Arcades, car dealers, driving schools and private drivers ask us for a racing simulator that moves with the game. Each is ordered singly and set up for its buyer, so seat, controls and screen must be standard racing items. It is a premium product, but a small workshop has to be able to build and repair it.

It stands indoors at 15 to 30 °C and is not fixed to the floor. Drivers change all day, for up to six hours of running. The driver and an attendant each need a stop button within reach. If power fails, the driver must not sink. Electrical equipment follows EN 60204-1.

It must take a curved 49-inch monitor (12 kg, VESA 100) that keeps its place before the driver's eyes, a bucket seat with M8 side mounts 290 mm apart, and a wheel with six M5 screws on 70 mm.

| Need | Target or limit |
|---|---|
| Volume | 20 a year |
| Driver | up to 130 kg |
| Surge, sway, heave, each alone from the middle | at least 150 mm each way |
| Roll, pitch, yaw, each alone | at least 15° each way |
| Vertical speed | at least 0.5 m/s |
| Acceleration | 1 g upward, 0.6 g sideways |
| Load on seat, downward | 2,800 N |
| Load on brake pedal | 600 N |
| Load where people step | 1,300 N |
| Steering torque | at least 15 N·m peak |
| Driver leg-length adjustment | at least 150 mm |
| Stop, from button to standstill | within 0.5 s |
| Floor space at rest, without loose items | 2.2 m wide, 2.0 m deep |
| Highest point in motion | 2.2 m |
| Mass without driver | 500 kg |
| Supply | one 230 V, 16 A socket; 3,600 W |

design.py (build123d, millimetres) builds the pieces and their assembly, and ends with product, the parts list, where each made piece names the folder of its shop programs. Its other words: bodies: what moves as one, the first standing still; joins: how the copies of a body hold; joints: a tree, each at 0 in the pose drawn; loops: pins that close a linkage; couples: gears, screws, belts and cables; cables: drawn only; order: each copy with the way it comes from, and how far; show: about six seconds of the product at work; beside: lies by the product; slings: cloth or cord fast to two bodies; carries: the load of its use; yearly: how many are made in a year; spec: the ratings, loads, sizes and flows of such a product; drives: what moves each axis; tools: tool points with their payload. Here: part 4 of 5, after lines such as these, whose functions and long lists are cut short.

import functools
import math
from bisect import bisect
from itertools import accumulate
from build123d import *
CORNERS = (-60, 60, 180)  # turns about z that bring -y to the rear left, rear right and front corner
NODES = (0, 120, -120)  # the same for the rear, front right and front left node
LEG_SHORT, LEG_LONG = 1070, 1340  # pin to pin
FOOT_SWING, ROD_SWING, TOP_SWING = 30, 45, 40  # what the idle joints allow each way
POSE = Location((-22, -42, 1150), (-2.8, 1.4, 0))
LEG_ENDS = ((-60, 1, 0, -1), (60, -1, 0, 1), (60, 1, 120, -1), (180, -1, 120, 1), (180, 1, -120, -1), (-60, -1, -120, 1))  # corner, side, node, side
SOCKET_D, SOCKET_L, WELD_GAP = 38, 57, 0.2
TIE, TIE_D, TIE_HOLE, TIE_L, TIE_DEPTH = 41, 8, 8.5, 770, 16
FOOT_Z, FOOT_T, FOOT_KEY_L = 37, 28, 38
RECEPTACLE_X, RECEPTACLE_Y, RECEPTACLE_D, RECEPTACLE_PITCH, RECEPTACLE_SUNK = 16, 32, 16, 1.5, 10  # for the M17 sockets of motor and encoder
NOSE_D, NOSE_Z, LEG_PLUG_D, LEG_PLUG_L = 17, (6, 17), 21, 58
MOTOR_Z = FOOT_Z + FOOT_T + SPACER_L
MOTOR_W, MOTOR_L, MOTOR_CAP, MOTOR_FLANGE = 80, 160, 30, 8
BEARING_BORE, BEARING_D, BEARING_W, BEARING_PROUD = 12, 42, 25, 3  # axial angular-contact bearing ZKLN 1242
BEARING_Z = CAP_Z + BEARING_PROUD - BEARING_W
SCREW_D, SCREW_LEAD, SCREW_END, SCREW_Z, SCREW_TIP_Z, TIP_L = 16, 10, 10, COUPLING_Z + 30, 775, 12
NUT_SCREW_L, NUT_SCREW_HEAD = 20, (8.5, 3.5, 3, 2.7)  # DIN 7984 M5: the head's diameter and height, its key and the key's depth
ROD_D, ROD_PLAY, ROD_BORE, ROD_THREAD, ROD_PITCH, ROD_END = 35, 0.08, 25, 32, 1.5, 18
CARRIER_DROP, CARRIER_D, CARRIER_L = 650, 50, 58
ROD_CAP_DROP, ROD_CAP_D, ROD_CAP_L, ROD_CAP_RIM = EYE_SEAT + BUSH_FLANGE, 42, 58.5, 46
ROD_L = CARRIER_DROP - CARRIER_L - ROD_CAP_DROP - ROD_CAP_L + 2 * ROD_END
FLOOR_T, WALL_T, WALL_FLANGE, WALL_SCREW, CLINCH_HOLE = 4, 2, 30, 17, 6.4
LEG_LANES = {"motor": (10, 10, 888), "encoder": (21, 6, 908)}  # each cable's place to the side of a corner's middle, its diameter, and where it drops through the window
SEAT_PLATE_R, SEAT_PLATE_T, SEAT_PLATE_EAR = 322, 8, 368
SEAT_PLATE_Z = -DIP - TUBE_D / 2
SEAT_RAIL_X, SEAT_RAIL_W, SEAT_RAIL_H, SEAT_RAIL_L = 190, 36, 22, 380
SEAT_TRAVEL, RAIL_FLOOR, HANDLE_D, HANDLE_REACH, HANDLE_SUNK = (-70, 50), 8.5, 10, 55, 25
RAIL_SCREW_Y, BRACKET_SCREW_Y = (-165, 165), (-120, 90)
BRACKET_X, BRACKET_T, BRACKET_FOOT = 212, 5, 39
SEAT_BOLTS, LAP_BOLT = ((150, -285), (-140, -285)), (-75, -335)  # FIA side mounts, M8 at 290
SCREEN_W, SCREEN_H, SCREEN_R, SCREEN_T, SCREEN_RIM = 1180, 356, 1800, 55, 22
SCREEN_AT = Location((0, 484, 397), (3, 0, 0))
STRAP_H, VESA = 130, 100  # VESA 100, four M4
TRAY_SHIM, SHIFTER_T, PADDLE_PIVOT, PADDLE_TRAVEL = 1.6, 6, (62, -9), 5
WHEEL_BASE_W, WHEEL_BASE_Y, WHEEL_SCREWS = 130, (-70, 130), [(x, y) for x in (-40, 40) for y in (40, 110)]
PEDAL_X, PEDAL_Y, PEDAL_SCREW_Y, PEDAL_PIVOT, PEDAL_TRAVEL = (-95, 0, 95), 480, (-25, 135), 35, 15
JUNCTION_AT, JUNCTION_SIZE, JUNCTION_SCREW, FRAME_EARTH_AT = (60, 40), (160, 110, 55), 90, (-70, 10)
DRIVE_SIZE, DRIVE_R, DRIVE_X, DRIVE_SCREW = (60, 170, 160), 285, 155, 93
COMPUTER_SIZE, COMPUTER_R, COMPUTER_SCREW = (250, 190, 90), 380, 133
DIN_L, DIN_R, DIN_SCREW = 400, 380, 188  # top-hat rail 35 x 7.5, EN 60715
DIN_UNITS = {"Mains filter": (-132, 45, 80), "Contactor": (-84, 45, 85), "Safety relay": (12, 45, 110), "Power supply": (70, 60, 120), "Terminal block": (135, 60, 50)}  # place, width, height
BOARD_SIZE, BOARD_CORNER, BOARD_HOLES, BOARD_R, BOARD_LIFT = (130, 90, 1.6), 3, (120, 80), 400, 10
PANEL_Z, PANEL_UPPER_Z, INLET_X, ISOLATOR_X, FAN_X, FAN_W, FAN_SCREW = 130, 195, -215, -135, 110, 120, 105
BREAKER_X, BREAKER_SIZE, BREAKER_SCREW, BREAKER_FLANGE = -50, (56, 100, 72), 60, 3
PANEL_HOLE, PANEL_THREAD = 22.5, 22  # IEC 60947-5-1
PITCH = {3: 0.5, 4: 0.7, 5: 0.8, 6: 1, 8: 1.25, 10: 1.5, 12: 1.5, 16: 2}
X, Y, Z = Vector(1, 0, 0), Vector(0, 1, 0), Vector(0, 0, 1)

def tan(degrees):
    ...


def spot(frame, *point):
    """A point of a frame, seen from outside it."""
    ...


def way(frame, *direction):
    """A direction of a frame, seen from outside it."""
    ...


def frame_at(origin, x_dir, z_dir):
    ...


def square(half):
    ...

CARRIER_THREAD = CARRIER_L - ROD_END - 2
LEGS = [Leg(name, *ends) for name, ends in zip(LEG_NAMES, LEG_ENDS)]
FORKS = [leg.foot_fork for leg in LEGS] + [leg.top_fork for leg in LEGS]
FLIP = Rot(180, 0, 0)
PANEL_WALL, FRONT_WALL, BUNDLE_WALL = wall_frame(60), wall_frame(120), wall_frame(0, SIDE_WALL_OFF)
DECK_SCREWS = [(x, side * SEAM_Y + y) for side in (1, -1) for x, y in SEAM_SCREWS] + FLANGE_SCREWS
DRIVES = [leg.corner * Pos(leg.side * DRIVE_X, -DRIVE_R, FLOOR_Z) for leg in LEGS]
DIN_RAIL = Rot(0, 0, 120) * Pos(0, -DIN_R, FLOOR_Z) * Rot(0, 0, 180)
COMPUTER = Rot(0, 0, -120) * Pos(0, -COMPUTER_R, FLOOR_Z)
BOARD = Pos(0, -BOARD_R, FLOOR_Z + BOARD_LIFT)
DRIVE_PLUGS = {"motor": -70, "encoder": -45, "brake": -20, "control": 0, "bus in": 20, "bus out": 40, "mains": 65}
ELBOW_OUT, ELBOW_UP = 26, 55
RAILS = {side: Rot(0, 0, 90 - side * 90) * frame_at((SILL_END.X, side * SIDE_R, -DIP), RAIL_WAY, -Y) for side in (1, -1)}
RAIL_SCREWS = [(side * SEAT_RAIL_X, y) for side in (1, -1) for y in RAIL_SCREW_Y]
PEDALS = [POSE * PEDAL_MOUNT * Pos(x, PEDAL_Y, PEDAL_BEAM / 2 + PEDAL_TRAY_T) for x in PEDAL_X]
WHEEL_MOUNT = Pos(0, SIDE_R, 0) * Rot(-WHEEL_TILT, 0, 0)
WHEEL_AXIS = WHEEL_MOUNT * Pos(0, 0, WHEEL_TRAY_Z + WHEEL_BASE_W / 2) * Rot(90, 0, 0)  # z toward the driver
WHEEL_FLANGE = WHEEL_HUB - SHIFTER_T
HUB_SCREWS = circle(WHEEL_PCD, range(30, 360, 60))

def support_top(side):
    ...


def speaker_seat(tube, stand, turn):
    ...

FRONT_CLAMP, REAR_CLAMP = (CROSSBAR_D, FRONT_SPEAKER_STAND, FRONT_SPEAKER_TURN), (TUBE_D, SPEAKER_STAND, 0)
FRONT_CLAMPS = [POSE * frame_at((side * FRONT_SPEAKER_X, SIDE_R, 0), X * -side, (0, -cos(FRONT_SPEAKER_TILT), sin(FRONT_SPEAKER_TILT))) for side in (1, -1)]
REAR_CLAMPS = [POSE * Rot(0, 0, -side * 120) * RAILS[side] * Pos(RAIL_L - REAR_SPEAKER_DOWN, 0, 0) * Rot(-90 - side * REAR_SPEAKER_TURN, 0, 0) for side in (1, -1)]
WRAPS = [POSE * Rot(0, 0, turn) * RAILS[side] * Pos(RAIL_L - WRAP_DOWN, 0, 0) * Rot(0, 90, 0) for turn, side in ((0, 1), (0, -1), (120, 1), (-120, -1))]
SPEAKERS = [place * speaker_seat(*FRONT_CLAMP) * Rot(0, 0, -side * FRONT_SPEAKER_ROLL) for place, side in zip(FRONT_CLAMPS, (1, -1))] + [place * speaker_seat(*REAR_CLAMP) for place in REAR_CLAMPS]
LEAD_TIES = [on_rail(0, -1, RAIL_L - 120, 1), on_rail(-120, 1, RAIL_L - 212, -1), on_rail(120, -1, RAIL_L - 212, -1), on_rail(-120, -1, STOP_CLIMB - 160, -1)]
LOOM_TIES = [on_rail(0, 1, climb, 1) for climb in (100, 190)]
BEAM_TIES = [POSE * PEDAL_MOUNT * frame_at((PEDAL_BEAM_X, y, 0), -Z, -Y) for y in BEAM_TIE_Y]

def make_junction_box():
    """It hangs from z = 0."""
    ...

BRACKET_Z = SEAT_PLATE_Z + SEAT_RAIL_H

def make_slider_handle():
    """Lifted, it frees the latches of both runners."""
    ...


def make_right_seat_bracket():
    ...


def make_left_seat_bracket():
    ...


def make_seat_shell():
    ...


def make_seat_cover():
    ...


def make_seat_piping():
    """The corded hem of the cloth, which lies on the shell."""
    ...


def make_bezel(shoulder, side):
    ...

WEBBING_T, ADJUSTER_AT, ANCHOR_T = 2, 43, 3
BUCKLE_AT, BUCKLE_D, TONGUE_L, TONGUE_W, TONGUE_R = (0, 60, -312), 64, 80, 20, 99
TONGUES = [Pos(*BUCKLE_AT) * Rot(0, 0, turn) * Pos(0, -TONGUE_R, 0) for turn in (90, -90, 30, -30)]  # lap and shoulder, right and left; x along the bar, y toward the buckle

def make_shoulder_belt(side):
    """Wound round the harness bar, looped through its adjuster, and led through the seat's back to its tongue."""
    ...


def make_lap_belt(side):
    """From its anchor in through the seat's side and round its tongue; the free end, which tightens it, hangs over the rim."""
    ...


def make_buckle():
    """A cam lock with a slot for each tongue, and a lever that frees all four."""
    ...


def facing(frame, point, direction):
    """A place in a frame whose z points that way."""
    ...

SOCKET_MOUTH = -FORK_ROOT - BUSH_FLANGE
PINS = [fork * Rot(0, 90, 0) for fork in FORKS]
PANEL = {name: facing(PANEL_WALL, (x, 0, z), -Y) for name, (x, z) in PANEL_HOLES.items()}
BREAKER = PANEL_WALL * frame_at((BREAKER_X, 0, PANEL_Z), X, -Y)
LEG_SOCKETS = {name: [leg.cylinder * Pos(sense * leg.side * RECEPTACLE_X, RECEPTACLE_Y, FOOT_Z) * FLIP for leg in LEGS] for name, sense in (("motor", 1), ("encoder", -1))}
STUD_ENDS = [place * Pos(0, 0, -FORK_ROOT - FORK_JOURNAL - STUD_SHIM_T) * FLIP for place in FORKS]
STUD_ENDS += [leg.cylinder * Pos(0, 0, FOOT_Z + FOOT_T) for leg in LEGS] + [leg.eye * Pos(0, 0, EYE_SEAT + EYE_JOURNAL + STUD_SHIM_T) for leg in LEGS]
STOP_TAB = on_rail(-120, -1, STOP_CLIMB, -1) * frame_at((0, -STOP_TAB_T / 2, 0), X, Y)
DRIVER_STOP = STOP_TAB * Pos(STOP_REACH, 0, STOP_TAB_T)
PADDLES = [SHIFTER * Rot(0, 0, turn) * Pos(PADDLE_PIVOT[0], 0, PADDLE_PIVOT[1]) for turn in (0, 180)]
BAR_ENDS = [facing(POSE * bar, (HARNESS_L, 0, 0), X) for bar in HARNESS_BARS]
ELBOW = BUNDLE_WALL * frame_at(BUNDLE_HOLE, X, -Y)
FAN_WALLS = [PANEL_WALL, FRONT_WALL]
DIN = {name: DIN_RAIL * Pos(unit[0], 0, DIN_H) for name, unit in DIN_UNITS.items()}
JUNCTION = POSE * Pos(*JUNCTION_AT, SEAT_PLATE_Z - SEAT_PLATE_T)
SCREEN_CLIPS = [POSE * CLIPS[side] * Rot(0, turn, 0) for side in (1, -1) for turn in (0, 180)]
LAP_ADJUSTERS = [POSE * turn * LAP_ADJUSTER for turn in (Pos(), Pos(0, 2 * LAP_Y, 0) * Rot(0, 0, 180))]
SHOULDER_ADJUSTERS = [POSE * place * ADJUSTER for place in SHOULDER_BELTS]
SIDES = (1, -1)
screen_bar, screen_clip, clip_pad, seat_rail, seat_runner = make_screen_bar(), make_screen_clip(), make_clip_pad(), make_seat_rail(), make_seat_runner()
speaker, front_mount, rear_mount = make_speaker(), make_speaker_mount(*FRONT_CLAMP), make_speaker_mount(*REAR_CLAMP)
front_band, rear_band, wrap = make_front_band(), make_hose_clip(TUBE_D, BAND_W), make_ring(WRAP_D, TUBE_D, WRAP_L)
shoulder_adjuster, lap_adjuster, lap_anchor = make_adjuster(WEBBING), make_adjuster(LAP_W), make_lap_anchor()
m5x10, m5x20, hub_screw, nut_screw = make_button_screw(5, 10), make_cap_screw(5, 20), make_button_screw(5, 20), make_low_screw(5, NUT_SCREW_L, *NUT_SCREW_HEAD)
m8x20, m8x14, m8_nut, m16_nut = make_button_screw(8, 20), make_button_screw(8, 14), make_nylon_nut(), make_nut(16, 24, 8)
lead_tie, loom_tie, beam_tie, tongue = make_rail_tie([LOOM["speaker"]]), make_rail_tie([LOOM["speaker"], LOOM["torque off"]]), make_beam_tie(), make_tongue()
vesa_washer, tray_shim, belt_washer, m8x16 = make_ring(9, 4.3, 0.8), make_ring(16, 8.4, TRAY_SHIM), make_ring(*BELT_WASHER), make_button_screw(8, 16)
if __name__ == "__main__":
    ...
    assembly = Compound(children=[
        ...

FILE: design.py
        *[place * wrap for place in WRAPS],  # Rail wrap
        *[place * lead_tie for place in LEAD_TIES],  # Lead tie
        *[place * loom_tie for place in LOOM_TIES],  # Loom tie
        *[place * beam_tie for place in BEAM_TIES],  # Beam tie
        *[place * speaker for place in SPEAKERS],  # Speaker
        JUNCTION * make_junction_box(),  # Junction box-1
        *[JUNCTION * Pos(end * JUNCTION_SCREW, 0, -3) * FLIP * m5x10 for end in SIDES],  # Junction screw
        *[POSE * Pos(side * SEAT_RAIL_X, 0, SEAT_PLATE_Z) * seat_rail for side in SIDES],  # Seat rail
        *[POSE * Pos(side * SEAT_RAIL_X, 0, SEAT_PLATE_Z) * seat_runner for side in SIDES],  # Seat runner
        POSE * Pos(0, 0, SEAT_PLATE_Z) * make_slider_handle(),  # Slider handle-1
        *[POSE * Pos(x, y, SEAT_PLATE_Z - SEAT_PLATE_T) * FLIP * m8x16 for x, y in RAIL_SCREWS],  # Rail screw
        POSE * make_right_seat_bracket(),  # Right seat bracket-1
        POSE * make_left_seat_bracket(),  # Left seat bracket-1
        *[POSE * Pos(side * SEAT_RAIL_X, y, BRACKET_Z + BRACKET_T) * m8x14 for side in SIDES for y in BRACKET_SCREW_Y],  # Bracket screw
        POSE * make_seat_shell(),  # Seat shell-1
        POSE * make_seat_cover(),  # Seat cover-1
        POSE * make_seat_piping(),  # Seat piping-1
        POSE * make_bezel(True, 1),  # Right shoulder bezel-1
        POSE * make_bezel(True, -1),  # Left shoulder bezel-1
        POSE * make_bezel(False, 1),  # Right lap bezel-1
        POSE * make_bezel(False, -1),  # Left lap bezel-1
        *[facing(POSE, (side * (BRACKET_X + BRACKET_T), y, z), X * side) * m8x14 for side in SIDES for y, z in SEAT_BOLTS],  # Seat screw
        *[POSE * frame_at((side * (BRACKET_X + BRACKET_T), *LAP_BOLT), Y * side, X * side) * lap_anchor for side in SIDES],  # Lap anchor
        *[facing(POSE, (side * (BRACKET_X + BRACKET_T + ANCHOR_T), *LAP_BOLT), X * side) * m8x20 for side in SIDES],  # Anchor screw
        *[facing(POSE, (side * BRACKET_X, *LAP_BOLT), X * -side) * m8_nut for side in SIDES],  # Anchor nut
        POSE * make_lap_belt(1),  # Right lap belt-1
        POSE * make_lap_belt(-1),  # Left lap belt-1
        *[place * lap_adjuster for place in LAP_ADJUSTERS],  # Lap adjuster
        POSE * make_shoulder_belt(1),  # Right shoulder belt-1
        POSE * make_shoulder_belt(-1),  # Left shoulder belt-1
        *[place * shoulder_adjuster for place in SHOULDER_ADJUSTERS],  # Shoulder adjuster
        *[POSE * place * tongue for place in TONGUES],  # Harness tongue
        POSE * Pos(*BUCKLE_AT) * make_buckle(),  # Harness buckle-1
    ])


# ---- Product
def copies(name, first=1, last=None):
    return [f"{name}-{k}" for k in range(first, (last or first) + 1)]


def share(k, *names, each=1):
    """The copies that the k-th leg, wall or pedal (from 1) has of those pieces."""
    return [copy for name in names for copy in copies(name, (k - 1) * each + 1, k * each)]


def made(name, material, finish, **more):
    return {name: {"folder": name.lower().replace(" ", "_"), "material": material, "finish": finish, **more}}


def thread(male, d, pitch, start, end):
    return {"male": male, "d": d, "pitch": pitch, "from": start, "to": end}


def axial(male, d, pitch, z0, z1):
    return [thread(male, d, pitch, (0, 0, z0), (0, 0, z1))]


def bought(name, what, finish=None, material=None, grams=None, **more):
    words = {"bought": what, "finish": finish, "material": material, "grams": grams, **more}
    return {name: {key: value for key, value in words.items() if value is not None}}


STEEL, SHEET, ALUMINIUM, TOUGH = "mild steel S235", "steel DC01", "aluminium 6061-T6", "alloy steel 42CrMo4"
BLACK, COVER_GREY, DECK_GREY, BRIGHT = "#1c1c1e paint", "#2b2b2d paint", "#4a4a4c paint", "zinc steel"
MOTOR = "AC servo motor 230 V 750 W, 2.4 N m, 3000 rpm, 80 mm flange, with 24 V 10 W brake of 4 N m and multi-turn absolute encoder"
BALL_SCREW, BEARING = "ball screw 16 x 10 with flange nut, machined ends and key", "axial angular contact ball bearing ZKLN1242-2RS, 12 x 42 x 25"
STUD_BUSH = "flanged PTFE-lined bronze bush 20 x 23 x 11.5"
SEAT, HARNESS = "racing bucket seat, glass-fibre shell, upholstered, side mounts", "four-point racing harness"
WHEEL_MOTOR, PEDAL = "direct-drive steering servo motor 230 V 400 W, 20 N m, with drive, encoder, safe torque off and slip ring", "racing pedal with load cell, spring and end stops"
STOP, ISOLATOR, INLET = "emergency stop button, 2 NC contacts, 24 V 6 A", "rotary isolator switch, 2 poles, 230 V 20 A", "mains inlet plug 230 V 16 A with earth"
CONSOLE_UNIT = "floor console with emergency stop button, 2 NC contacts, and reset button, 24 V 6 A"
SERVICE, BUTTON, CONSOLE_SOCKET = "panel socket for USB and network, with cap", "push button, 1 NO contact, 24 V 1 A, sealed", "panel socket M17, keyed, 8 poles, 60 V 4 A, sealed"
SLIDERS, SHIFTER_UNIT = "pair of double-locking seat sliders, 380 mm, 120 mm of travel in steps of 10, with release bar", "shift paddle unit, two switches 5 V with return magnets and end stops, six holes on 70 mm"
LEG_CONNECTORS = {"Motor": "M17, keyed, 7 poles with earth, 630 V 15 A", "Encoder": "M17, keyed, 8 poles, 60 V 4 A"}
NOSE_THREAD, RING_THREAD = axial(True, NOSE_D, 1, NOSE_Z[1], 3), axial(False, NOSE_D, 1, *NOSE_Z)
MOUNT, CLAMPS = "tube mount with M6 stud and hose clip for {} mm tube", (("Front", FRONT_CLAMP), ("Rear", REAR_CLAMP))
BARREL_THREAD, BLOCK_THREAD = axial(True, PANEL_THREAD, 1, 0, -14), axial(False, PANEL_THREAD, 1, 0, -14)

PIECES = {}
for name in ("Base beam", "Ring rail", "Hub plate", "Corner plate", "Deck post", "Deck bearer", "Rear node tube", "Front node tube", "Right rail", "Left rail", "Sill", "Crossbar", "Wheel cheek", "Harness post", "Harness bar", "Seat plate", "Pedal beam", "Pedal tray", "Right screen support", "Left screen support", "Screen bar", "Screen strap", "Socket"):
    PIECES |= made(name, STEEL, BLACK)
for name in ("Cabinet floor", "Front wall", "Panel wall", "Bundle wall", "Side wall", "Nose wall", "Screen clip", "Right seat bracket", "Left seat bracket"):
    PIECES |= made(name, STEEL, BLACK)
for name in ("Front deck", "Middle deck", "Rear deck"):
    PIECES |= made(name, STEEL, DECK_GREY)
for name in ("Motor plate", "Bearing housing", "Bearing cap", "Head", "Rod guide"):
    PIECES |= made(name, ALUMINIUM, "anodised aluminium")
for piece in (
    made("Wheel tray", "structural steel S355", BLACK),
    made("Fork", TOUGH, BRIGHT),
    made("Eye", TOUGH, BRIGHT),
    made("Foot block", ALUMINIUM, "anodised aluminium", threads=[thread(False, TIE_D, PITCH[TIE_D], (x, y, FOOT_T), (x, y, 0)) for x, y in square(TIE)]),
    made("Spacer", STEEL, BRIGHT),
    made("Outer tube", "aluminium 6063-T6", "anodised aluminium"),
    made("Nut carrier", ALUMINIUM, "anodised aluminium", threads=axial(False, ROD_THREAD, ROD_PITCH, CARRIER_L, CARRIER_THREAD + 1)),
    made("Guide block", "acetal (POM)", "white plastic"),
    made("Tip support", "acetal (POM)", "white plastic"),
    made("Push tube", "stainless steel 304", "stainless steel", threads=axial(True, ROD_THREAD, ROD_PITCH, 0, ROD_END - 3) + axial(True, ROD_THREAD, ROD_PITCH, ROD_L, ROD_L - ROD_END + 3)),
    made("Rod cap", "steel C45", BRIGHT, threads=axial(False, ROD_THREAD, ROD_PITCH, -ROD_CAP_L, ROD_END + 3 - ROD_CAP_L)),
    made("Cover channel", SHEET, COVER_GREY),
    made("Cover lid", SHEET, COVER_GREY),
    made("Drip pan", "galvanised steel DX51D", BRIGHT),
    made("Controller board", "FR4", "green plastic"),
    *[made(name, STEEL, BLACK) for name in ("Outrigger", "Foot boss", "Harness gusset", "Pedal gusset", "Stop tab")],
    bought("Levelling foot", "levelling foot M16, 60 mm steel base with rubber pad", BRIGHT, "steel", 260, threads=axial(True, 16, 2, 18, 88)),
    bought("Grommet", "seven-way split rubber cable grommet with strain relief, for a 64 mm hole", "black rubber", "rubber", 40),
    bought("Servo drive", "AC servo drive 230 V 750 W, 5 A rated, 15 A peak, separate 24 V 0.7 A control input, CANopen, safe torque off, quick-stop input, ready contact, brake relay, braking resistor", "#30343a plastic", "aluminium", 1500),
    bought("Computer", "compact computer 230 V 350 W with fans", "#202124 paint", "steel", 4500),
    bought("DIN rail", "top-hat rail 35 x 7.5, EN 60715", BRIGHT, "steel", 130),
    bought("Earth lug", "ring terminal M4 for the earth wire", "brass", "brass", 3),
    bought("Breaker", "residual-current circuit breaker with fuse function, 230 V 16 A, curve C, in a sealed flush panel box", "light grey plastic", "plastic", 350),
    bought("Mains filter", "mains filter 230 V 20 A, DIN rail clip", "aluminium", "aluminium", 450),
    bought("Contactor", "contactor 230 V 25 A, 24 V coil, mirror contact, DIN rail clip", "grey plastic", "plastic", 480),
    bought("Safety relay", "two-channel safety relay 24 V with instant and delayed contacts, monitored manual reset and feedback loop, DIN rail clip", "yellow plastic", "plastic", 330),
    bought("Power supply", "power supply 230 V to 24 V 10 A, DIN rail clip", "aluminium", "aluminium", 900),
    bought("Terminal block", "distribution terminal block 230 V 32 A with earth, DIN rail clip", "grey plastic", "plastic", 150),
    bought("Standoff", "hexagon standoff M3 x 10, male and female", "brass", "brass", 2, threads=axial(True, 3, 0.5, 0, -6) + axial(False, 3, 0.5, BOARD_LIFT, 2)),
    bought("Fan", "fan 120 mm 24 V 4 W, with M4 inserts", "black plastic", "plastic", 150, threads=[thread(False, 4, 0.7, (x, y, 0), (x, y, 25)) for x, y in square(FAN_SCREW / 2)]),
    bought("Mains inlet", INLET, "black plastic", "plastic", 25, threads=BARREL_THREAD),
    bought("Inlet terminals", INLET, "black plastic", "plastic", 30, threads=BLOCK_THREAD),
    bought("Cord connector", "mains cord connector 230 V 16 A with earth and moulded cord grip", "black plastic", "plastic", 60),
    bought("Mains plug", "mains plug CEE 7/7, 230 V 16 A, with moulded cord grip", "black plastic", "plastic", 60),
    bought("Isolator knob", ISOLATOR, "red plastic", "plastic", 35, threads=BARREL_THREAD),
    bought("Isolator switch", ISOLATOR, "black plastic", "plastic", 70, threads=BLOCK_THREAD),
    bought("Stop button", STOP, "red plastic", "plastic", 30, threads=BARREL_THREAD),
    bought("Stop contacts", STOP, "black plastic", "plastic", 40, threads=BLOCK_THREAD),
    bought("Service socket", SERVICE, "black plastic", "plastic", 20, threads=BARREL_THREAD),
    bought("Service terminals", SERVICE, "black plastic", "plastic", 25, threads=BLOCK_THREAD),
    bought("Computer button", BUTTON, "black plastic", "plastic", 20, threads=BARREL_THREAD),
    bought("Computer contacts", BUTTON, "black plastic", "plastic", 25, threads=BLOCK_THREAD),
    bought("Console socket", CONSOLE_SOCKET, "nickel", "brass", 35, threads=BARREL_THREAD + NOSE_THREAD),
    bought("Console terminals", CONSOLE_SOCKET, "black plastic", "plastic", 25, threads=BLOCK_THREAD),
    bought("Console plug", "cable plug M17, keyed, 8 poles, 60 V 4 A, with cord grip", "nickel", "brass", 55, threads=RING_THREAD),
    bought("Console stand", CONSOLE_UNIT, "#e0b400 paint", "steel", 6000),
    bought("Console stop", CONSOLE_UNIT, "red plastic", "plastic", 30),
    bought("Console reset", CONSOLE_UNIT, "blue plastic", "plastic", 20),
    *[bought(f"{name} socket", f"panel socket {kind}", "nickel", "brass", 25, threads=axial(True, RECEPTACLE_D, RECEPTACLE_PITCH, 0, -RECEPTACLE_SUNK) + NOSE_THREAD) for name, kind in LEG_CONNECTORS.items()],
    *[bought(f"{name} plug", f"cable plug {kind}, with cord grip", "nickel", "brass", 55, threads=RING_THREAD) for name, kind in LEG_CONNECTORS.items()],
    bought("Bundle elbow", "conduit elbow gland M40 with strain relief", "black plastic", "plastic", 70, threads=axial(True, 40, 1.5, 0, -12)),
    bought("Elbow nut", "gland lock nut M40 x 1.5", "black plastic", "plastic", 8, threads=axial(False, 40, 1.5, 0, 7)),
    bought("Subwoofer", "active subwoofer 230 V 300 W with the speakers' amplifier", "#18181a plastic", "MDF", 9000),
    bought("Socket bush", STUD_BUSH, "bronze", "bronze", 12),
    bought("Cap bush", STUD_BUSH, "bronze", "bronze", 12),
    bought("Eye bush", "PTFE-lined bronze bush 12 x 14 x 15", "bronze", "bronze", 5),
    bought("Rod bush", "polymer plain bush 35 x 39 x 30", "#d9c98a plastic", "plastic", 10),
    bought("Stud washer", "hardened washer DIN 6340, 10.5 x 28 x 4", "blackened steel", "steel", 16),
    bought("Stud shim", "shim ring DIN 988, 11 x 17 x 0.5", "steel", "steel", 0.5),
    bought("Bearing shim", "shim ring DIN 988, 30 x 42 x 0.5", "steel", "steel", 3),
    bought("Bearing nut", "precision lock nut ZM12, M12 x 1, with locking pins", "blackened steel", "steel", 15, threads=axial(False, BEARING_BORE, 1, 0, 8)),
    bought("Pin", "clevis pin 12 x 28 with head and groove, hardened and ground", BRIGHT, "steel", 32),
    bought("Motor stator", MOTOR, "#202124 paint", "aluminium", 2500),
    bought("Motor rotor", MOTOR, "steel", "steel", 800),
    bought("Coupling", "disc coupling 40 mm with clamp hubs, keyed bores 19 and 10, 12 N m", "aluminium", "aluminium", 160),
    bought("Bearing inner ring", BEARING, "steel", "steel", 80),
    bought("Bearing outer ring", BEARING, "steel", "steel", 120),
    bought("Ball screw", BALL_SCREW, "steel", "steel", 660, threads=axial(True, BEARING_BORE, 1, BEARING_Z - 14, BEARING_Z + 1)),
    bought("Ball nut", BALL_SCREW, "steel", "steel", 230),
    bought("Screw key", BALL_SCREW, "steel", "steel", 1),
    bought("Nut screw", f"low-head socket cap screw DIN 7984 M5x{NUT_SCREW_L}, class 010.9", "blackened steel", "steel", 4, threads=axial(True, 5, PITCH[5], 0, -NUT_SCREW_L)),
    bought("Lower buffer", "cellular polyurethane buffer 50 x 20 x 45", "#c8742a rubber", "rubber", 49),
    bought("Upper buffer", "cellular polyurethane buffer 48 x 34 x 40", "#c8742a rubber", "rubber", 24),
    bought("Wiper", "rod wiper seal 35 x 43 x 5, NBR", "black rubber", "rubber NBR", 4),
    *[bought(f"Bellows {leg.name}", "rubber bellows 68 mm, 19 folds, 130 to 450 mm long, with breather", "black rubber", "rubber CR", 130) for leg in LEGS],
    bought("Bellows clip", "hose clip 50 to 56 mm", "blackened steel", "steel", 10),
    bought("Cuff clip", "hose clip 42 to 48 mm", "stainless steel", "stainless steel", 7),
    bought("Crossbar clip", "hose clip 40 to 44 mm", "stainless steel", "stainless steel", 9, flexible=True),
    bought("Clip pad", "self-adhesive foam tape, 4 mm", "black rubber", "foam", 1),
    bought("Screen", "curved monitor, 49 inch, 32:9, 230 V 110 W", "#15161a plastic", "plastic", 12000, threads=[thread(False, 4, 0.7, (x, SCREEN_T, z), (x, SCREEN_T - 10, z)) for x, z in square(VESA / 2)]),
    bought("Wheel base", WHEEL_MOTOR, "#202124 paint", "aluminium", 7000, threads=[thread(False, 6, 1, (x, -WHEEL_BASE_W / 2, -y), (x, 14 - WHEEL_BASE_W / 2, -y)) for x, y in WHEEL_SCREWS]),
    bought("Wheel shaft", WHEEL_MOTOR, "blackened steel", "steel", 2200, threads=[thread(False, 5, 0.8, (x, y, WHEEL_FLANGE), (x, y, WHEEL_FLANGE - 12)) for x, y in HUB_SCREWS]),
    bought("Steering wheel", "racing steering wheel 350 mm, six holes on 70 mm", "#1e1d1d rubber", "aluminium", 1200),
    bought("Shifter plate", SHIFTER_UNIT, "#202124 paint", "aluminium", 170),
    bought("Shift paddle", SHIFTER_UNIT, "#202124 paint", "aluminium", 45),
    bought("Pedal base", PEDAL, "stainless steel", "stainless steel", 1200),
    bought("Pedal lever", PEDAL, "stainless steel", "stainless steel", 600),
    bought("Speaker", "satellite speaker 67 W, 4 ohm, M6 insert", "#2a2a2d plastic", "plastic", 900, threads=axial(False, 6, 1, 0, 12)),
    *[bought(f"{end} speaker mount", MOUNT.format(clamp[0]), "black plastic", "aluminium", 45, threads=[thread(True, 6, 1, spot(speaker_seat(*clamp), 0, 0, 0), spot(speaker_seat(*clamp), 0, 0, 9))]) for end, clamp in CLAMPS],
    *[bought(f"{end} speaker band", MOUNT.format(clamp[0]), "stainless steel", "stainless steel", grams, flexible=True) for (end, clamp), grams in zip(CLAMPS, (16, 10))],
    bought("Tube plug", "rubber end plug for 25 x 2.5 tube", "black rubber", "rubber EPDM", 6),
    bought("Rail wrap", "hook-and-loop strap 50 mm", "#242223 fabric", "fabric", 14),
    *[bought(name, "cable tie 4.8 mm", "black plastic", "PA6", 2, flexible=True) for name in ("Lead tie", "Loom tie", "Beam tie")],
    bought("Junction box", "junction box with two sets of mains terminals, stop terminals, earth stud, USB hub and glands, 230 V 16 A", "black plastic", "plastic", 600),
    bought("Seat shell", SEAT, "#08080a plastic", "glass-fibre plastic", 6000, threads=[thread(False, 8, 1.25, (side * BRACKET_X, y, z), (side * (BRACKET_X - 11), y, z)) for side in SIDES for y, z in SEAT_BOLTS]),
    bought("Seat cover", SEAT, "#242223 fabric", "foam", 2200),
    bought("Seat piping", SEAT, "#242223 fabric", "fabric", 60),
    bought("Seat rail", SLIDERS, BLACK, "steel", 650, threads=[thread(False, 8, 1.25, (0, y, 0), (0, y, RAIL_FLOOR)) for y in RAIL_SCREW_Y]),
    bought("Seat runner", SLIDERS, BLACK, "steel", 600, threads=[thread(False, 8, 1.25, (0, y, SEAT_RAIL_H), (0, y, RAIL_FLOOR)) for y in BRACKET_SCREW_Y]),
    bought("Slider handle", SLIDERS, BLACK, "steel", 280),
    bought("Belt washer", "large washer ISO 7094, 11 x 34 x 3", "blackened steel", "steel", 19),
    *[bought(f"{side} {slot} bezel", SEAT, "#38383a plastic", "plastic", 50) for side in ("Right", "Left") for slot in ("shoulder", "lap")],
    bought("Right shoulder belt", HARNESS, "#474342 fabric", "fabric", 200),
    bought("Left shoulder belt", HARNESS, "#474342 fabric", "fabric", 200),
    bought("Right lap belt", HARNESS, "#2c2928 fabric", "fabric", 150),
    bought("Left lap belt", HARNESS, "#2c2928 fabric", "fabric", 150),
    bought("Shoulder adjuster", HARNESS, "chrome", "steel", 40),
    bought("Lap adjuster", HARNESS, "chrome", "steel", 30),
    bought("Harness tongue", HARNESS, "chrome", "steel", 75),
    bought("Harness buckle", HARNESS, "black plastic", "aluminium", 250),
    bought("Lap anchor", HARNESS, "blackened steel", "steel", 45),
):
    PIECES |= piece
# Screws and threads on the legs and the cockpit that have no lock nut are set with thread locker; the tie nuts take 8 N m, about 5 kN a rod.
# The push tube's two threads take 60 N m between its flats and those of rod cap and ball nut; the bellows is pushed down for the spanners.
for what, names in {
    "ISO4762 M3x6": ["Board screw"], "ISO4762 M4x8": ["Tray screw", "Earth screw"], "ISO4762 M5x20": ["Motor screw"], "ISO4762 M4x12": ["Screen screw"],
    "ISO4762 M6x12": ["Pedal screw"], "ISO4762 M6x16": ["Bearer screw", "Wheel base screw"], "ISO7089 M4": ["Screen washer"], "ISO7089 M8": ["Cheek washer"],
    "ISO7380 M4x10": ["Cover screw", "Fan screw"], "ISO7380 M5x10": ["Deck screw", "Clip screw", "Junction screw", "Pan screw", "Breaker screw"], "ISO7380 M5x20": ["Hub screw"],
    "ISO7380 M8x14": ["Bracket screw", "Seat screw"], "ISO7380 M8x16": ["Rail screw"], "ISO7380 M8x20": ["Anchor screw"], "ISO7380 M8x30": ["Cheek screw"], "ISO7380 M10x20": ["Stud screw", "Belt screw"], "ISO10642 M4x12": ["Guide screw"],
    "ISO7040 M8": ["Tie nut", "Cheek nut", "Anchor nut"], "ISO4035 M16": ["Foot nut"], "CLINCH M5": ["Flange nut", "Breaker nut"], f"ROD M8x{TIE_L}": ["Tie rod"], "DIN6799 9": ["Pin clip"], "DIN6799 7": ["Tip clip"],
}.items():
    for name in names:
        PIECES |= bought(name, what, BRIGHT if name in ("Cover screw", "Deck screw", "Seat screw", "Anchor screw") else None)

NUMBERED, STUD_FIXING = list(enumerate(LEGS, 1)), ("Stud washer", "Stud screw")
V_FRAMES = [(1, "Front node tube-1", "Front node tube-2"), (2, "Front node tube-2", "Rear node tube-1"), (3, "Rear node tube-1", "Front node tube-1")]  # each V, the node on its right rail and on its left
LEG_NODES = ["Rear node tube-1"] * 2 + ["Front node tube-1"] * 2 + ["Front node tube-2"] * 2
LEG_CORNERS = [f"Corner plate-{CORNERS.index(ends[0]) + 1}" for ends in LEG_ENDS]
FLANGED_WALLS = ["Panel wall-1", "Front wall-1", "Bundle wall-1", *copies("Side wall", 1, 3)]
WALLS = FLANGED_WALLS + copies("Nose wall", 1, 2)
DIN_COPIES = ["Mains filter-1", "Contactor-1", "Contactor-2", "Safety relay-1", "Power supply-1", "Terminal block-1"]
BEZELS = [f"{side} {slot} bezel-1" for side in ("Right", "Left") for slot in ("shoulder", "lap")]
COCKPIT_COUNTS = {
    "Rear node tube": 1, "Front node tube": 2, "Right rail": 3, "Left rail": 3, "Sill": 3, "Crossbar": 1, "Wheel cheek": 2, "Harness post": 1, "Harness bar": 2, "Seat plate": 1, "Pedal beam": 2, "Pedal tray": 1,
    "Right screen support": 1, "Left screen support": 1, "Screen bar": 2, "Screen strap": 1, "Screen screw": 4, "Screen washer": 4, "Tube plug": 2, "Screen": 1, "Screen clip": 4, "Clip screw": 8, "Wheel tray": 1, "Cheek screw": 4, "Cheek nut": 4, "Wheel base": 1, "Wheel base screw": 4,
    "Pedal base": 3, "Pedal screw": 6, "Front speaker band": 2, "Rear speaker band": 2, "Front speaker mount": 2, "Rear speaker mount": 2, "Rail wrap": 4, "Speaker": 4, "Junction box": 1, "Junction screw": 2, "Seat rail": 2, "Rail screw": 4,
    "Lead tie": 4, "Loom tie": 2, "Beam tie": 2, "Harness gusset": 2, "Belt washer": 2, "Belt screw": 2, "Pedal gusset": 2, "Stop tab": 1, "Stop button": 1, "Stop contacts": 1, "Clip pad": 4, "Cheek washer": 4, "Crossbar clip": 2,
}
SEAT_COUNTS = {
    "Seat runner": 2, "Slider handle": 1, "Right seat bracket": 1, "Left seat bracket": 1, "Bracket screw": 4, "Seat shell": 1, "Seat cover": 1, "Seat piping": 1, "Seat screw": 4, "Lap anchor": 2, "Anchor screw": 2, "Anchor nut": 2,
    "Right lap belt": 1, "Left lap belt": 1, "Lap adjuster": 2, "Right shoulder belt": 1, "Left shoulder belt": 1, "Shoulder adjuster": 2, "Harness tongue": 4, "Harness buckle": 1,
}
BODIES = {
    "base": ["Cabinet floor-1"],
    "cockpit": [copy for name, count in COCKPIT_COUNTS.items() for copy in copies(name, 1, count)] + copies("Socket", 7, 12) + copies("Socket bush", 13, 24) + ["Earth lug-2", "Earth screw-2"],
    "seat": [copy for name, count in SEAT_COUNTS.items() for copy in copies(name, 1, count)] + BEZELS,
    "wheel": ["Wheel shaft-1", "Steering wheel-1", "Shifter plate-1", *copies("Hub screw", 1, 6)],
}
JOINS = [  # welds are MAG fillets, and butt seams at the mitres
    *[[f"Base beam-{k}", other, "weld"] for k in range(1, 7) for other in (f"Ring rail-{k}", "Hub plate-1", LEG_CORNERS[k - 1])],
    *[[f"Outrigger-{k}", other, "weld"] for k in range(1, 7) for other in (f"Base beam-{k}", f"Foot boss-{k}")],
    *[[f"{name}-{k}", f"{name}-{k + 1}", "weld"] for name in ("Base beam", "Ring rail") for k in (1, 3, 5)],
    *[[copy, "Cabinet floor-1", "weld"] for copy in copies("Ring rail", 1, 6) + WALLS + copies("Deck post", 1, 4)],
    *[[nut, wall, "press"] for k, wall in enumerate(FLANGED_WALLS, 1) for nut in share(k, "Flange nut", each=2)],
    *[[nut, "Panel wall-1", "press"] for nut in copies("Breaker nut", 1, 2)],
    ["Cord connector-1", "Mains inlet-1", "press"],  # plugged in, and held by its sprung contacts
    ["Tube plug-1", "Right screen support-1", "press"], ["Tube plug-2", "Left screen support-1", "press"],
    *[[copy, "DIN rail-1", "clamp"] for copy in DIN_COPIES],
    *[[f"Grommet-{k}", "Cabinet floor-1", "snap"] for k in (1, 2, 3)],
    *[[f"{rail}-{k}", other, "weld"] for k, right, left in V_FRAMES for rail, node in (("Right rail", right), ("Left rail", left)) for other in (node, f"Sill-{k}")],
    *[[f"Sill-{k}", "Seat plate-1", "weld"] for k in (1, 2, 3)],
    *[["Crossbar-1", other, "weld"] for other in ("Right rail-1", "Left rail-1", "Wheel cheek-1", "Wheel cheek-2")],
    *[["Harness post-1", other, "weld"] for other in ("Rear node tube-1", "Harness bar-1", "Harness bar-2")],
    *[[f"Harness gusset-{k}", other, "weld"] for k in (1, 2) for other in ("Harness post-1", "Rear node tube-1")],
    *[[f"Pedal gusset-{k}", other, "weld"] for k in (1, 2) for other in (f"Pedal beam-{k}", "Seat plate-1")],
    ["Stop tab-1", "Left rail-3", "weld"],
    *[[f"Clip pad-{k}", f"Screen clip-{k}", "glue"] for k in range(1, 5)],
    *[[f"Crossbar clip-{k}", "Crossbar-1", "clamp"] for k in (1, 2)],
    *[["Slider handle-1", runner, "press"] for runner in copies("Seat runner", 1, 2)],
    *[[f"Pedal beam-{k}", other, "weld"] for k in (1, 2) for other in ("Sill-1", "Pedal tray-1")],
    *[[f"{side} screen support-1", f"{other}-{k}", "weld"] for k, side in ((1, "Right"), (2, "Left")) for other in ("Front node tube", "Screen bar")],
    *[[f"Screen bar-{k}", "Screen strap-1", "weld"] for k in (1, 2)],  # butt seams, dressed flush toward the screen
    *[[f"Socket-{k}", holder, "weld"] for k, holder in enumerate(LEG_CORNERS + LEG_NODES, 1)],
    *[[f"Socket bush-{k}", f"Socket-{(k + 1) // 2}", "press"] for k in range(1, 25)],
    *[[f"Eye bush-{k}", f"Eye-{k}", "press"] for k in range(1, 13)],
    *[[f"Cap bush-{k}", f"Rod cap-{(k + 1) // 2}", "press"] for k in range(1, 13)],
    ["Front speaker band-1", "Crossbar-1", "clamp"], ["Front speaker band-2", "Crossbar-1", "clamp"], ["Rear speaker band-1", "Right rail-3", "clamp"], ["Rear speaker band-2", "Left rail-2", "clamp"],
    *[[f"Rail wrap-{k}", rail, "tie"] for k, rail in enumerate(("Right rail-1", "Left rail-1", "Right rail-2", "Left rail-3"), 1)],
    *[[f"Lead tie-{k}", rail, "tie"] for k, rail in enumerate(("Left rail-1", "Right rail-3", "Left rail-2", "Left rail-3"), 1)],
    *[[f"{tie}-{k}", holder, "tie"] for tie, holder in (("Loom tie", "Right rail-1"), ("Beam tie", "Pedal beam-1")) for k in (1, 2)],
]
JOINTS, LOOPS, COUPLES, BOOTS, SERVOS = [], [], [], [], []

for k, leg in NUMBERED:
    n, foot, top = leg.name, leg.cylinder.position, leg.rod.position
    BODIES |= {
        f"{n} foot fork": share(k, "Fork", "Pin", "Pin clip", "Stud shim", *STUD_FIXING),
        f"{n} cylinder": share(k + 12, *STUD_FIXING) + share(k, "Eye", "Eye bush", "Foot block", "Motor stator", "Motor plate", "Bearing housing", "Bearing outer ring", "Bearing shim", "Bearing cap", "Lower buffer", "Outer tube", "Head", "Rod guide", "Rod bush", "Wiper", "Cover lid", "Cover channel", "Bellows clip")
        + share(k, "Motor socket", "Motor plug", "Encoder socket", "Encoder plug") + share(k, "Tie rod", "Spacer", "Tie nut", "Motor screw", each=4) + share(k, "Cover screw", each=6),
        f"{n} screw": share(k, "Motor rotor", "Coupling", "Bearing inner ring", "Bearing nut", "Ball screw", "Screw key", "Tip support", "Tip clip"),
        f"{n} rod": share(k, "Ball nut", "Nut carrier", "Guide block", "Push tube", "Upper buffer", "Rod cap", "Cuff clip") + share(k, "Guide screw", "Cap bush", each=2) + share(k, "Nut screw", each=6) + [f"Bellows {n}-1"],
        f"{n} eye": share(k + 6, "Eye", "Eye bush") + share(k + 12, "Stud shim") + share(k + 18, *STUD_FIXING),
        f"{n} top fork": share(k + 6, "Fork", "Pin", "Pin clip", "Stud shim", *STUD_FIXING),
    }
    JOINS += [[f"{a}-{k}", f"{b}-{k}", how] for a, b, how in (
        ("Coupling", "Motor rotor", "clamp"), ("Coupling", "Ball screw", "clamp"), ("Rod guide", "Head", "press"), ("Rod bush", "Rod guide", "press"), ("Wiper", "Rod guide", "press"),
        ("Lower buffer", "Bearing cap", "press"), ("Upper buffer", "Push tube", "press"))]
    JOINS += [[f"Bellows {n}-1", f"Rod guide-{k}", "press"], [f"Bellows {n}-1", f"Rod cap-{k}", "press"], *[[clip, f"Bellows {n}-1", "clamp"] for clip in share(k, "Bellows clip", "Cuff clip")]]  # the cuffs are stretched on
    JOINTS += [
        {"name": f"{n} foot swivel", "type": "hinge", "on": "base", "moves": f"{n} foot fork", "at": foot, "axis": Z, "range": [-FOOT_SWING, FOOT_SWING]},
        {"name": f"{n} foot pin", "type": "hinge", "on": f"{n} foot fork", "moves": f"{n} cylinder", "at": foot, "axis": leg.foot_pin, "range": [-FOOT_SWING, FOOT_SWING]},
        {"name": f"{n} leg", "type": "slide", "on": f"{n} cylinder", "moves": f"{n} rod", "at": leg.carrier.position, "axis": leg.axis, "range": [round(LEG_SHORT - leg.length, 1), round(LEG_LONG - leg.length, 1)]},
        {"name": f"{n} screw", "type": "hinge", "on": f"{n} cylinder", "moves": f"{n} screw", "at": spot(leg.cylinder, 0, 0, BEARING_Z), "axis": leg.axis},
        {"name": f"{n} rod swivel", "type": "hinge", "on": f"{n} rod", "moves": f"{n} eye", "at": top, "axis": leg.axis, "range": [-ROD_SWING, ROD_SWING]},
        {"name": f"{n} top pin", "type": "hinge", "on": f"{n} eye", "moves": f"{n} top fork", "at": top, "axis": leg.top_pin, "range": [-TOP_SWING, TOP_SWING]},
    ]
    bushes = [{"at": spot(leg.top_fork, 0, 0, z), "axis": way(leg.top_fork, 0, 0, 1)} for z in (SOCKET_MOUTH - 5, SOCKET_MOUTH - SOCKET_L + 5)]
    if k == 1:
        JOINTS.append({"name": f"{n} top swivel", "type": "hinge", "on": f"{n} top fork", "moves": "cockpit", **bushes[0], "range": [-TOP_SWING, TOP_SWING]})
    else:
        LOOPS += [{"between": [f"{n} top fork", "cockpit"], **bush} for bush in bushes]
    COUPLES.append({"follows": f"{n} screw", "drive": f"{n} leg", "ratio": -360 / SCREW_LEAD, "between": [f"Ball screw-{k}", f"Ball nut-{k}"], "unit": True})
    BOOTS.append([f"Bellows {n}-1", f"{n} rod", f"{n} cylinder"])  # a bellows that folds between the two and never pulls taut; the buffers end the stroke
    SERVOS.append({"joint": f"{n} leg", "by": [f"Motor stator-{k}", f"Motor rotor-{k}"], "rated": 1350, "peak": 4000, "speed": 500, "brake": True})  # 2.4 and 7.2 N m on a 10 mm lead at 90%; the brake holds 2.8 kN
JOINTS.append({"name": "steering", "type": "hinge", "on": "cockpit", "moves": "wheel", "at": (POSE * WHEEL_AXIS).position, "axis": way(POSE * WHEEL_AXIS, 0, 0, 1), "range": [-450, 450]})
SERVOS.append({"joint": "steering", "by": ["Wheel base-1", "Wheel shaft-1"], "rated": 10, "peak": 20, "speed": 1200})
JOINTS.append({"name": "seat slide", "type": "slide", "on": "cockpit", "moves": "seat", "at": spot(POSE, SEAT_RAIL_X, 0, SEAT_PLATE_Z + RAIL_FLOOR), "axis": way(POSE, 0, 1, 0), "range": SEAT_TRAVEL, "holds_by": ["Seat rail-1", "Seat runner-1"]})  # the unit's own latches hold it
for k, name in enumerate(("shift up", "shift down"), 1):
    BODIES[f"{name} paddle"] = [f"Shift paddle-{k}"]
    JOINTS.append({"name": name, "type": "hinge", "on": "wheel", "moves": f"{name} paddle", "at": PADDLES[k - 1].position, "axis": way(PADDLES[k - 1], 0, -1, 0), "range": [0, PADDLE_TRAVEL], "holds_by": ["Shifter plate-1", f"Shift paddle-{k}"]})  # the unit's own magnet returns it to its own stop
for k, name in enumerate(("clutch", "brake", "throttle"), 1):
    BODIES[f"{name} pedal"] = [f"Pedal lever-{k}"]
    JOINTS.append({"name": name, "type": "hinge", "on": "cockpit", "moves": f"{name} pedal", "at": spot(PEDALS[k - 1], 0, 0, PEDAL_PIVOT), "axis": way(POSE, -1, 0, 0), "range": [0, PEDAL_TRAVEL], "holds_by": [f"Pedal base-{k}", f"Pedal lever-{k}"]})  # the unit's own spring returns it to its own stop


# ---- Order of assembly
def put(what, origin=None, travel=None, **more):
    step = {"put": [what] if isinstance(what, str) else what, **more}
    return step | {"from": Vector(origin).normalized(), "travel": travel} if travel else step


def group(name, *steps):
    return {"group": name, "steps": list(steps)}


def stud_steps(k, *shims):
    return [put(copy, way(STUD_ENDS[k - 1], 0, 0, 1), 45) for copy in (*shims, *share(k, *STUD_FIXING))]


def fork_steps(k):
    """Bushes, fork, shim, washer and screw into socket k."""
    out = way(FORKS[k - 1], 0, 0, 1)
    return [put(f"Socket bush-{2 * k - 1}", out, 15), put(f"Socket bush-{2 * k}", -out, 15), put(f"Fork-{k}", out, 80), *stud_steps(k, f"Stud shim-{k}")]


def pin_steps(k):
    return [put(f"Pin-{k}", way(PINS[k - 1], 0, 0, 1), 35), put(f"Pin clip-{k}", way(PINS[k - 1], -1, 0, 0), 16)]


def leg_groups(k, leg):
    up, across, out, front, n = leg.axis, leg.foot_pin, way(leg.cover, 1, 0, 0), way(leg.cover, 0, 1, 0), leg.name
    one = lambda *names: share(k, *names)
    cover_screws = share(k, "Cover screw", each=6)
    return [
        group(f"{n} foot eye", put(one("Eye")), put(one("Eye bush"), across, 20)),
        group(f"{n} motor", put(one("Motor stator", "Motor rotor")), put(one("Motor plate"), up, 45), put(share(k, "Motor screw", each=4), -up, 140)),
        group(f"{n} cap", put(one("Bearing cap")), put(one("Lower buffer"), up, 15)),
        group(
            f"{n} spindle", put(one("Ball screw", "Ball nut")), put(one("Nut carrier"), up, 320), put(share(k, "Nut screw", each=6), -up, 25), put(one("Guide block"), up, 320),
            put(f"Guide screw-{2 * k - 1}", out, 15), put(f"Guide screw-{2 * k}", -out, 15), put(one("Tip support"), up, 20), put(one("Tip clip"), -across, 15),
            put(f"@{n} cap", -up, 120), put(one("Bearing shim"), -up, 70), put(one("Bearing inner ring", "Bearing outer ring"), -up, 70), put(one("Bearing nut"), -up, 45), put(one("Screw key"), across, 10),
            put(one("Push tube"), up, 260), put(one("Upper buffer"), up, 520), put(one("Bearing housing"), -up, 70), put(one("Coupling"), -up, 65), put(f"@{n} motor", -up, 45)),
        group(f"{n} head", put(one("Head")), put(one("Rod guide"), -up, 120), put(one("Rod bush"), up, 40), put(one("Wiper"), up, 10)),
        group(f"{n} boot", put(f"Bellows {n}-1"), put(one("Bellows clip"), -up, 15), put(one("Cuff clip"), up, 15)),
        group(f"{n} top eye", put(f"Eye-{k + 6}"), put(f"Eye bush-{k + 6}", leg.top_pin, 20)),
        group(f"{n} rod end", put(one("Rod cap")), put(f"Cap bush-{2 * k - 1}", up, 15), put(f"Cap bush-{2 * k}", -up, 50), put(f"@{n} top eye", up, 45), *stud_steps(k + 18, f"Stud shim-{k + 12}")),
        group(
            f"{n} leg", put(one("Foot block")), put(f"@{n} foot eye", -up, 45), *stud_steps(k + 12), put(one("Motor socket", "Encoder socket"), -up, 12), put(share(k, "Tie rod", each=4), up, 20),
            put(share(k, "Spacer", each=4), up, TIE_L), put(f"@{n} spindle", up, TIE_L), put(one("Outer tube"), up, 800), put(f"@{n} head", up, 400),
            put(share(k, "Tie nut", each=4), up, 15), put(f"@{n} boot", up, 300), put(f"@{n} rod end", up, 65),
            put(one("Cover lid"), out, 60), put(one("Cover channel"), -out, 110), put(cover_screws[::2], front, 15), put(cover_screws[1::2], -front, 15)),
    ]


UPWARD, FORWARD, RIGHT = way(POSE, 0, 0, 1), way(POSE, 0, 1, 0), way(POSE, 1, 0, 0)
MOUNT_UP, COLUMN, PANEL_OUT = way(POSE * WHEEL_MOUNT, 0, 0, 1), way(POSE * WHEEL_AXIS, 0, 0, 1), way(PANEL_WALL, 0, -1, 0)


def up_rail(k, side):
    return way(POSE * Rot(0, 0, NODES[k - 1]) * RAILS[side], 1, 0, 0)


def clip_steps(k, origin):
    clip = SCREEN_CLIPS[k - 1]
    padded = group(f"clip {k}", put(f"Screen clip-{k}"), put(f"Clip pad-{k}", way(clip, 0, 0, -1), 15))
    return [padded, put(f"@clip {k}", way(clip, *origin), 60), put(share(k, "Clip screw", each=2), way(clip, 0, 1, 0), 15)]


ORDER = [
    put("Hub plate-1"),
    *[put(f"Base beam-{k}", Z, 45) for k in range(1, 7)],
    *[put(f"Ring rail-{k}", Z, 45) for k in range(1, 7)],
    put(copies("Outrigger", 1, 6), Z, 45), put(copies("Foot boss", 1, 6), Z, 45),
    put(copies("Corner plate", 1, 3), Z, 20), put(copies("Socket", 1, 6), Z, 60), put("Cabinet floor-1", Z, 30),
    *[step for k, wall in enumerate(FLANGED_WALLS, 1) for step in (group(f"wall {k}", put(wall), put(share(k, "Flange nut", each=2), -Z, 10)), put(f"@wall {k}", Z, 280))],
    put(copies("Breaker nut", 1, 2), -PANEL_OUT, 10),
    put(copies("Nose wall", 1, 2), Z, 280),
    put(copies("Deck post", 1, 4), Z, 280),
    *[step for k in range(1, 7) for step in fork_steps(k)],
    put(copies("Levelling foot", 1, 6), -Z, 70), put(copies("Foot nut", 1, 6), Z, 30),
    put(copies("Grommet", 1, 3), Z, 10),
    group("DIN rail", put("DIN rail-1"), *[put(copy, way(DIN_RAIL, 1, 0, 0), DIN_L) for copy in DIN_COPIES]),
    put(copies("Servo drive", 1, 6), Z, 280), put("Computer-1", Z, 280), put("@DIN rail", Z, 280), put("Earth lug-1", Z, 280),
    put(copies("Tray screw", 1, 16) + ["Earth screw-1"], Z, 12),
    put(copies("Standoff", 1, 6), Z, 10), put("Controller board-1", Z, 280), put(copies("Board screw", 1, 6), Z, 10),
    *[step for k, wall in enumerate(FAN_WALLS, 1) for step in (put(f"Fan-{k}", path=[way(wall, 0, 32, 0), Z * 220]), put(share(k, "Fan screw", each=4), way(wall, 0, -1, 0), 15))],
    put(["Mains inlet-1", "Isolator knob-1", "Console socket-1"], PANEL_OUT, 20), put(["Inlet terminals-1", "Isolator switch-1", "Console terminals-1"], path=[PANEL_OUT * -32, Z * 180]),
    put(["Service socket-1", "Computer button-1"], PANEL_OUT, 20), put(["Service terminals-1", "Computer contacts-1"], path=[PANEL_OUT * -32, Z * 120]),
    put("Breaker-1", PANEL_OUT, 80), put(copies("Breaker screw", 1, 2), PANEL_OUT, 15),
    put("Bundle elbow-1", X, 20), put("Elbow nut-1", -X, 15),
    put(copies("Deck bearer", 1, 2), Z, 35), put(copies("Bearer screw", 1, 4), Z, 45),
    put("Drip pan-1", Z, 35), put(copies("Pan screw", 1, 2), -Y, 15), put(copies("Pan screw", 3, 4), Y, 15),
    put(["Front deck-1", "Middle deck-1", "Rear deck-1"], Z, 20), put(copies("Deck screw", 1, len(DECK_SCREWS)), Z, 15),
    *[step for k, leg in NUMBERED for step in leg_groups(k, leg)],
    group("crossbar", put("Crossbar-1"), put("Wheel cheek-1", RIGHT, 320), put("Wheel cheek-2", -RIGHT, 320)),
    group(
        "hung cockpit", put("Seat plate-1"), put(copies("Sill", 1, 3), UPWARD, 30),
        *[put(f"{name}-{k}", up_rail(k, side), 40) for k in (1, 2, 3) for name, side in (("Right rail", 1), ("Left rail", -1))],
        put("@crossbar", UPWARD, 120),
        *[put(node, way(POSE * Rot(0, 0, a), 0, -1, 1), 60) for node, a in zip(LEG_NODES[::2], NODES)],
        *[put(f"Socket-{k}", way(FORKS[k - 1], 0, 0, 1), 65) for k in range(7, 13)],
        put("Harness post-1", way(POSE, 0, -1, 2), 40), put("Harness bar-1", RIGHT, 30), put("Harness bar-2", -RIGHT, 30),
        put(copies("Harness gusset", 1, 2), -FORWARD, 35), put("Stop tab-1", way(STOP_TAB, 1, 0, 0), 20),
        put(copies("Pedal beam", 1, 2), FORWARD, 30), put(copies("Pedal gusset", 1, 2), -UPWARD, 25), put("Pedal tray-1", UPWARD, 20),
        put(["Right screen support-1", "Left screen support-1"], UPWARD, 30), put(copies("Screen bar", 1, 2), -FORWARD, 30), put("Screen strap-1", way(POSE * SCREEN_AT, 0, 0, 1), 250),
        *[step for k in range(7, 13) for step in fork_steps(k)],
        *[step for k, leg in NUMBERED for step in (put(f"@{leg.name} leg", -leg.axis, 60), *pin_steps(k + 6))]),
    put("@hung cockpit", Z, 320),  # on a hoist, each leg slung at its splay; the eyes are guided into their forks and pinned one by one
    *[step for k in range(1, 7) for step in pin_steps(k)],
    *[put(share(k, "Motor plug", "Encoder plug"), -leg.axis, 15) for k, leg in NUMBERED],
    put("Stop button-1", way(DRIVER_STOP, 0, 0, 1), 20), put("Stop contacts-1", way(DRIVER_STOP, 0, 0, -1), 15),
    put("Junction box-1", -UPWARD, 20), put(copies("Junction screw", 1, 2), -UPWARD, 15), put("Earth lug-2", -UPWARD, 10), put("Earth screw-2", -UPWARD, 12),
    *[step for k in (1, 2, 3) for step in (put([f"Pedal base-{k}", f"Pedal lever-{k}"], UPWARD, 30), put(share(k, "Pedal screw", each=2), UPWARD, 18))],
    group(
        "seat", put(copies("Seat rail", 1, 2) + copies("Seat runner", 1, 2)), put("Slider handle-1", FORWARD, 30), put(["Right seat bracket-1", "Left seat bracket-1"], UPWARD, 30), put(copies("Bracket screw", 1, 4), UPWARD, 25),
        *[step for k, out in ((1, RIGHT), (2, -RIGHT)) for step in (put(f"Lap anchor-{k}", out, 15), put(f"Anchor screw-{k}", out, 20), put(f"Anchor nut-{k}", -out, 12))],
        put(["Seat shell-1", "Seat cover-1", "Seat piping-1", *BEZELS], UPWARD, 220), put(copies("Seat screw", 1, 2), RIGHT, 100), put(copies("Seat screw", 3, 4), -RIGHT, 100)),
    put("@seat", UPWARD, 1000), put(copies("Rail screw", 1, 4), -UPWARD, 25),
    group(
        "wheel motor", put("Wheel tray-1"), put(["Wheel base-1", "Wheel shaft-1"], MOUNT_UP, 30), put(copies("Wheel base screw", 1, 4), -MOUNT_UP, 20),
        put(["Shifter plate-1", *copies("Shift paddle", 1, 2)], COLUMN, 30), put("Steering wheel-1", COLUMN, 30), put(copies("Hub screw", 1, 6), COLUMN, 25)),
    put("@wheel motor", path=[MOUNT_UP * 70, FORWARD * -220, UPWARD * 600]), put(copies("Cheek washer", 1, 4), MOUNT_UP, 45),  # as many as fill the gap
    put(copies("Cheek screw", 1, 2), RIGHT, 35), put(copies("Cheek screw", 3, 4), -RIGHT, 35),
    put(copies("Cheek nut", 1, 2), path=[RIGHT * -18, COLUMN * -200]), put(copies("Cheek nut", 3, 4), path=[RIGHT * 18, COLUMN * -200]),
    *clip_steps(2, (-1, 0, 0)), *clip_steps(4, (1, 0, 0)), put("Screen-1", way(POSE * SCREEN_AT, 0, 0, 1), 370), *clip_steps(1, (0, 0, 1)), *clip_steps(3, (0, 0, 1)),
    *[put(copies(name, 1, 4), way(POSE * SCREEN_AT, 0, 1, 0), 15) for name in ("Screen washer", "Screen screw")],
    *[put(f"{end} speaker band-{k}", in_place="opened") for end in ("Front", "Rear") for k in (1, 2)], put(copies("Rail wrap", 1, 4), in_place="wound"),
    put(copies("Crossbar clip", 1, 2), in_place="opened"),
    put(copies("Lead tie", 1, 4) + copies("Loom tie", 1, 2) + copies("Beam tie", 1, 2), in_place="tied"),
    *[put(f"{end} speaker mount-{k}", way(place, 0, 0, 1), 30) for end, places in (("Front", FRONT_CLAMPS), ("Rear", REAR_CLAMPS)) for k, place in enumerate(places, 1)],
    *[put(f"Speaker-{k}", way(place, 0, 0, 1), 15) for k, place in enumerate(SPEAKERS, 1)],
    *[step for k, place in enumerate(BAR_ENDS, 1) for step in (put(f"Belt washer-{k}", way(place, 0, 0, 1), 10), put(f"Belt screw-{k}", way(place, 0, 0, 1), 25))],
    put("Harness buckle-1", UPWARD, 30), *[put(f"Harness tongue-{k}", way(POSE * place, 0, -1, 0), 16) for k, place in enumerate(TONGUES, 1)],
    put([f"{side} {name} belt-1" for side in ("Right", "Left") for name in ("lap", "shoulder")], in_place="threaded"),
    *[put(f"{name} adjuster-{k}", way(place, 0, 0, 1), 60) for name, places in (("Lap", LAP_ADJUSTERS), ("Shoulder", SHOULDER_ADJUSTERS)) for k, place in enumerate(places, 1)],
    *[put(f"Tube plug-{k}", way(support_top(side), 0, 0, 1), 15) for k, side in enumerate(SIDES, 1)],
    put("Subwoofer-1", Y, 50), put("Cord connector-1", PANEL_OUT, 20), put("Mains plug-1", Z, 40),
    put(["Console stand-1", "Console stop-1", "Console reset-1"], Y, 50), put("Console plug-1", PANEL_OUT, 15),
]

# ---- Cables
def run(body, corners, d):
    """Points and directions along straight stretches, with bends of three and a half diameters between them."""
    ways = [(b - a).normalized() for a, b in zip(corners, corners[1:])]
    points = [(corners[0], ways[0])]
    for corner, before, after in zip(corners[1:], ways, ways[1:]):
        setback = 3.5 * d * tan(before.get_angle(after) / 2)
        points += [(corner - before * setback, before), (corner + after * setback, after)] if setback > 0.5 else []
    return [[body, point, direction] for point, direction in [*points, (corners[-1], ways[-1])]]


def cable(d, *stretches, finish="black rubber"):
    return {"d": d, "finish": finish, "through": [point for body, corners in stretches for point in run(body, corners, d)]}


def spots(frame, *points):
    return [spot(frame, *point) for point in points]


def terminal(frame, *point, out=(0, 0, 1), stub=0):
    """Where a lead ends and, for one that leaves sideways, its first corner."""
    return [spot(frame, *point)] + ([spot(frame, *point) + way(frame, *out) * stub] if stub else [])


def overhead(start, end, z, via=()):
    """From one terminal up to a height under the deck, across, and down to the other."""
    return [*start, *[Vector(x, y, z) for x, y, *_ in (start[-1], *via, end[-1])], *reversed(end)]


def din_terminal(name, side, x=0, place=None):
    """Side 1 is the way in, side -1 the way out."""
    return terminal(place or DIN[name], x, side * 32, DIN_UNITS[name][2] - 18)


def drive_plug(k, name, x=0):
    return terminal(DRIVES[k], x, DRIVE_PLUGS[name], DRIVE_SIZE[2] + 10)


def board_plug(place):
    return terminal(BOARD, *place, BOARD_SIZE[2])


def panel_terminal(name, x=0):
    return terminal(PANEL[name], x, 0, -WALL_T - 40, out=(0, 0, -1), stub=32)


def breaker_terminal(y):
    return terminal(BREAKER, 0, y, -BREAKER_SIZE[2], out=(0, 0, -1), stub=32)


def computer_port(x):
    return terminal(COMPUTER, x, COMPUTER_SIZE[1] / 2 - 25, COMPUTER_SIZE[2])


def into_bundle(start, d, x, y, *via):
    """To the inner mouth of the elbow."""
    mouth = terminal(ELBOW, x, y, ELBOW_OUT - 10, out=(0, 0, -1), stub=120)
    return cable(d, ("base", overhead(start, mouth, mouth[0].Z, via)[:-2] + mouth[:1]))


def motor_lead(k, leg, name):
    """Inside the cover, from the motor to its socket."""
    socket = LEG_SOCKETS[name][k]
    return cable(LEG_LANES[name][1], (f"{leg.name} cylinder", spots(socket, (0, 0, FOOT_Z - MOTOR_Z + MOTOR_L - MOTOR_CAP + 22), (0, 0, -RECEPTACLE_SUNK))))
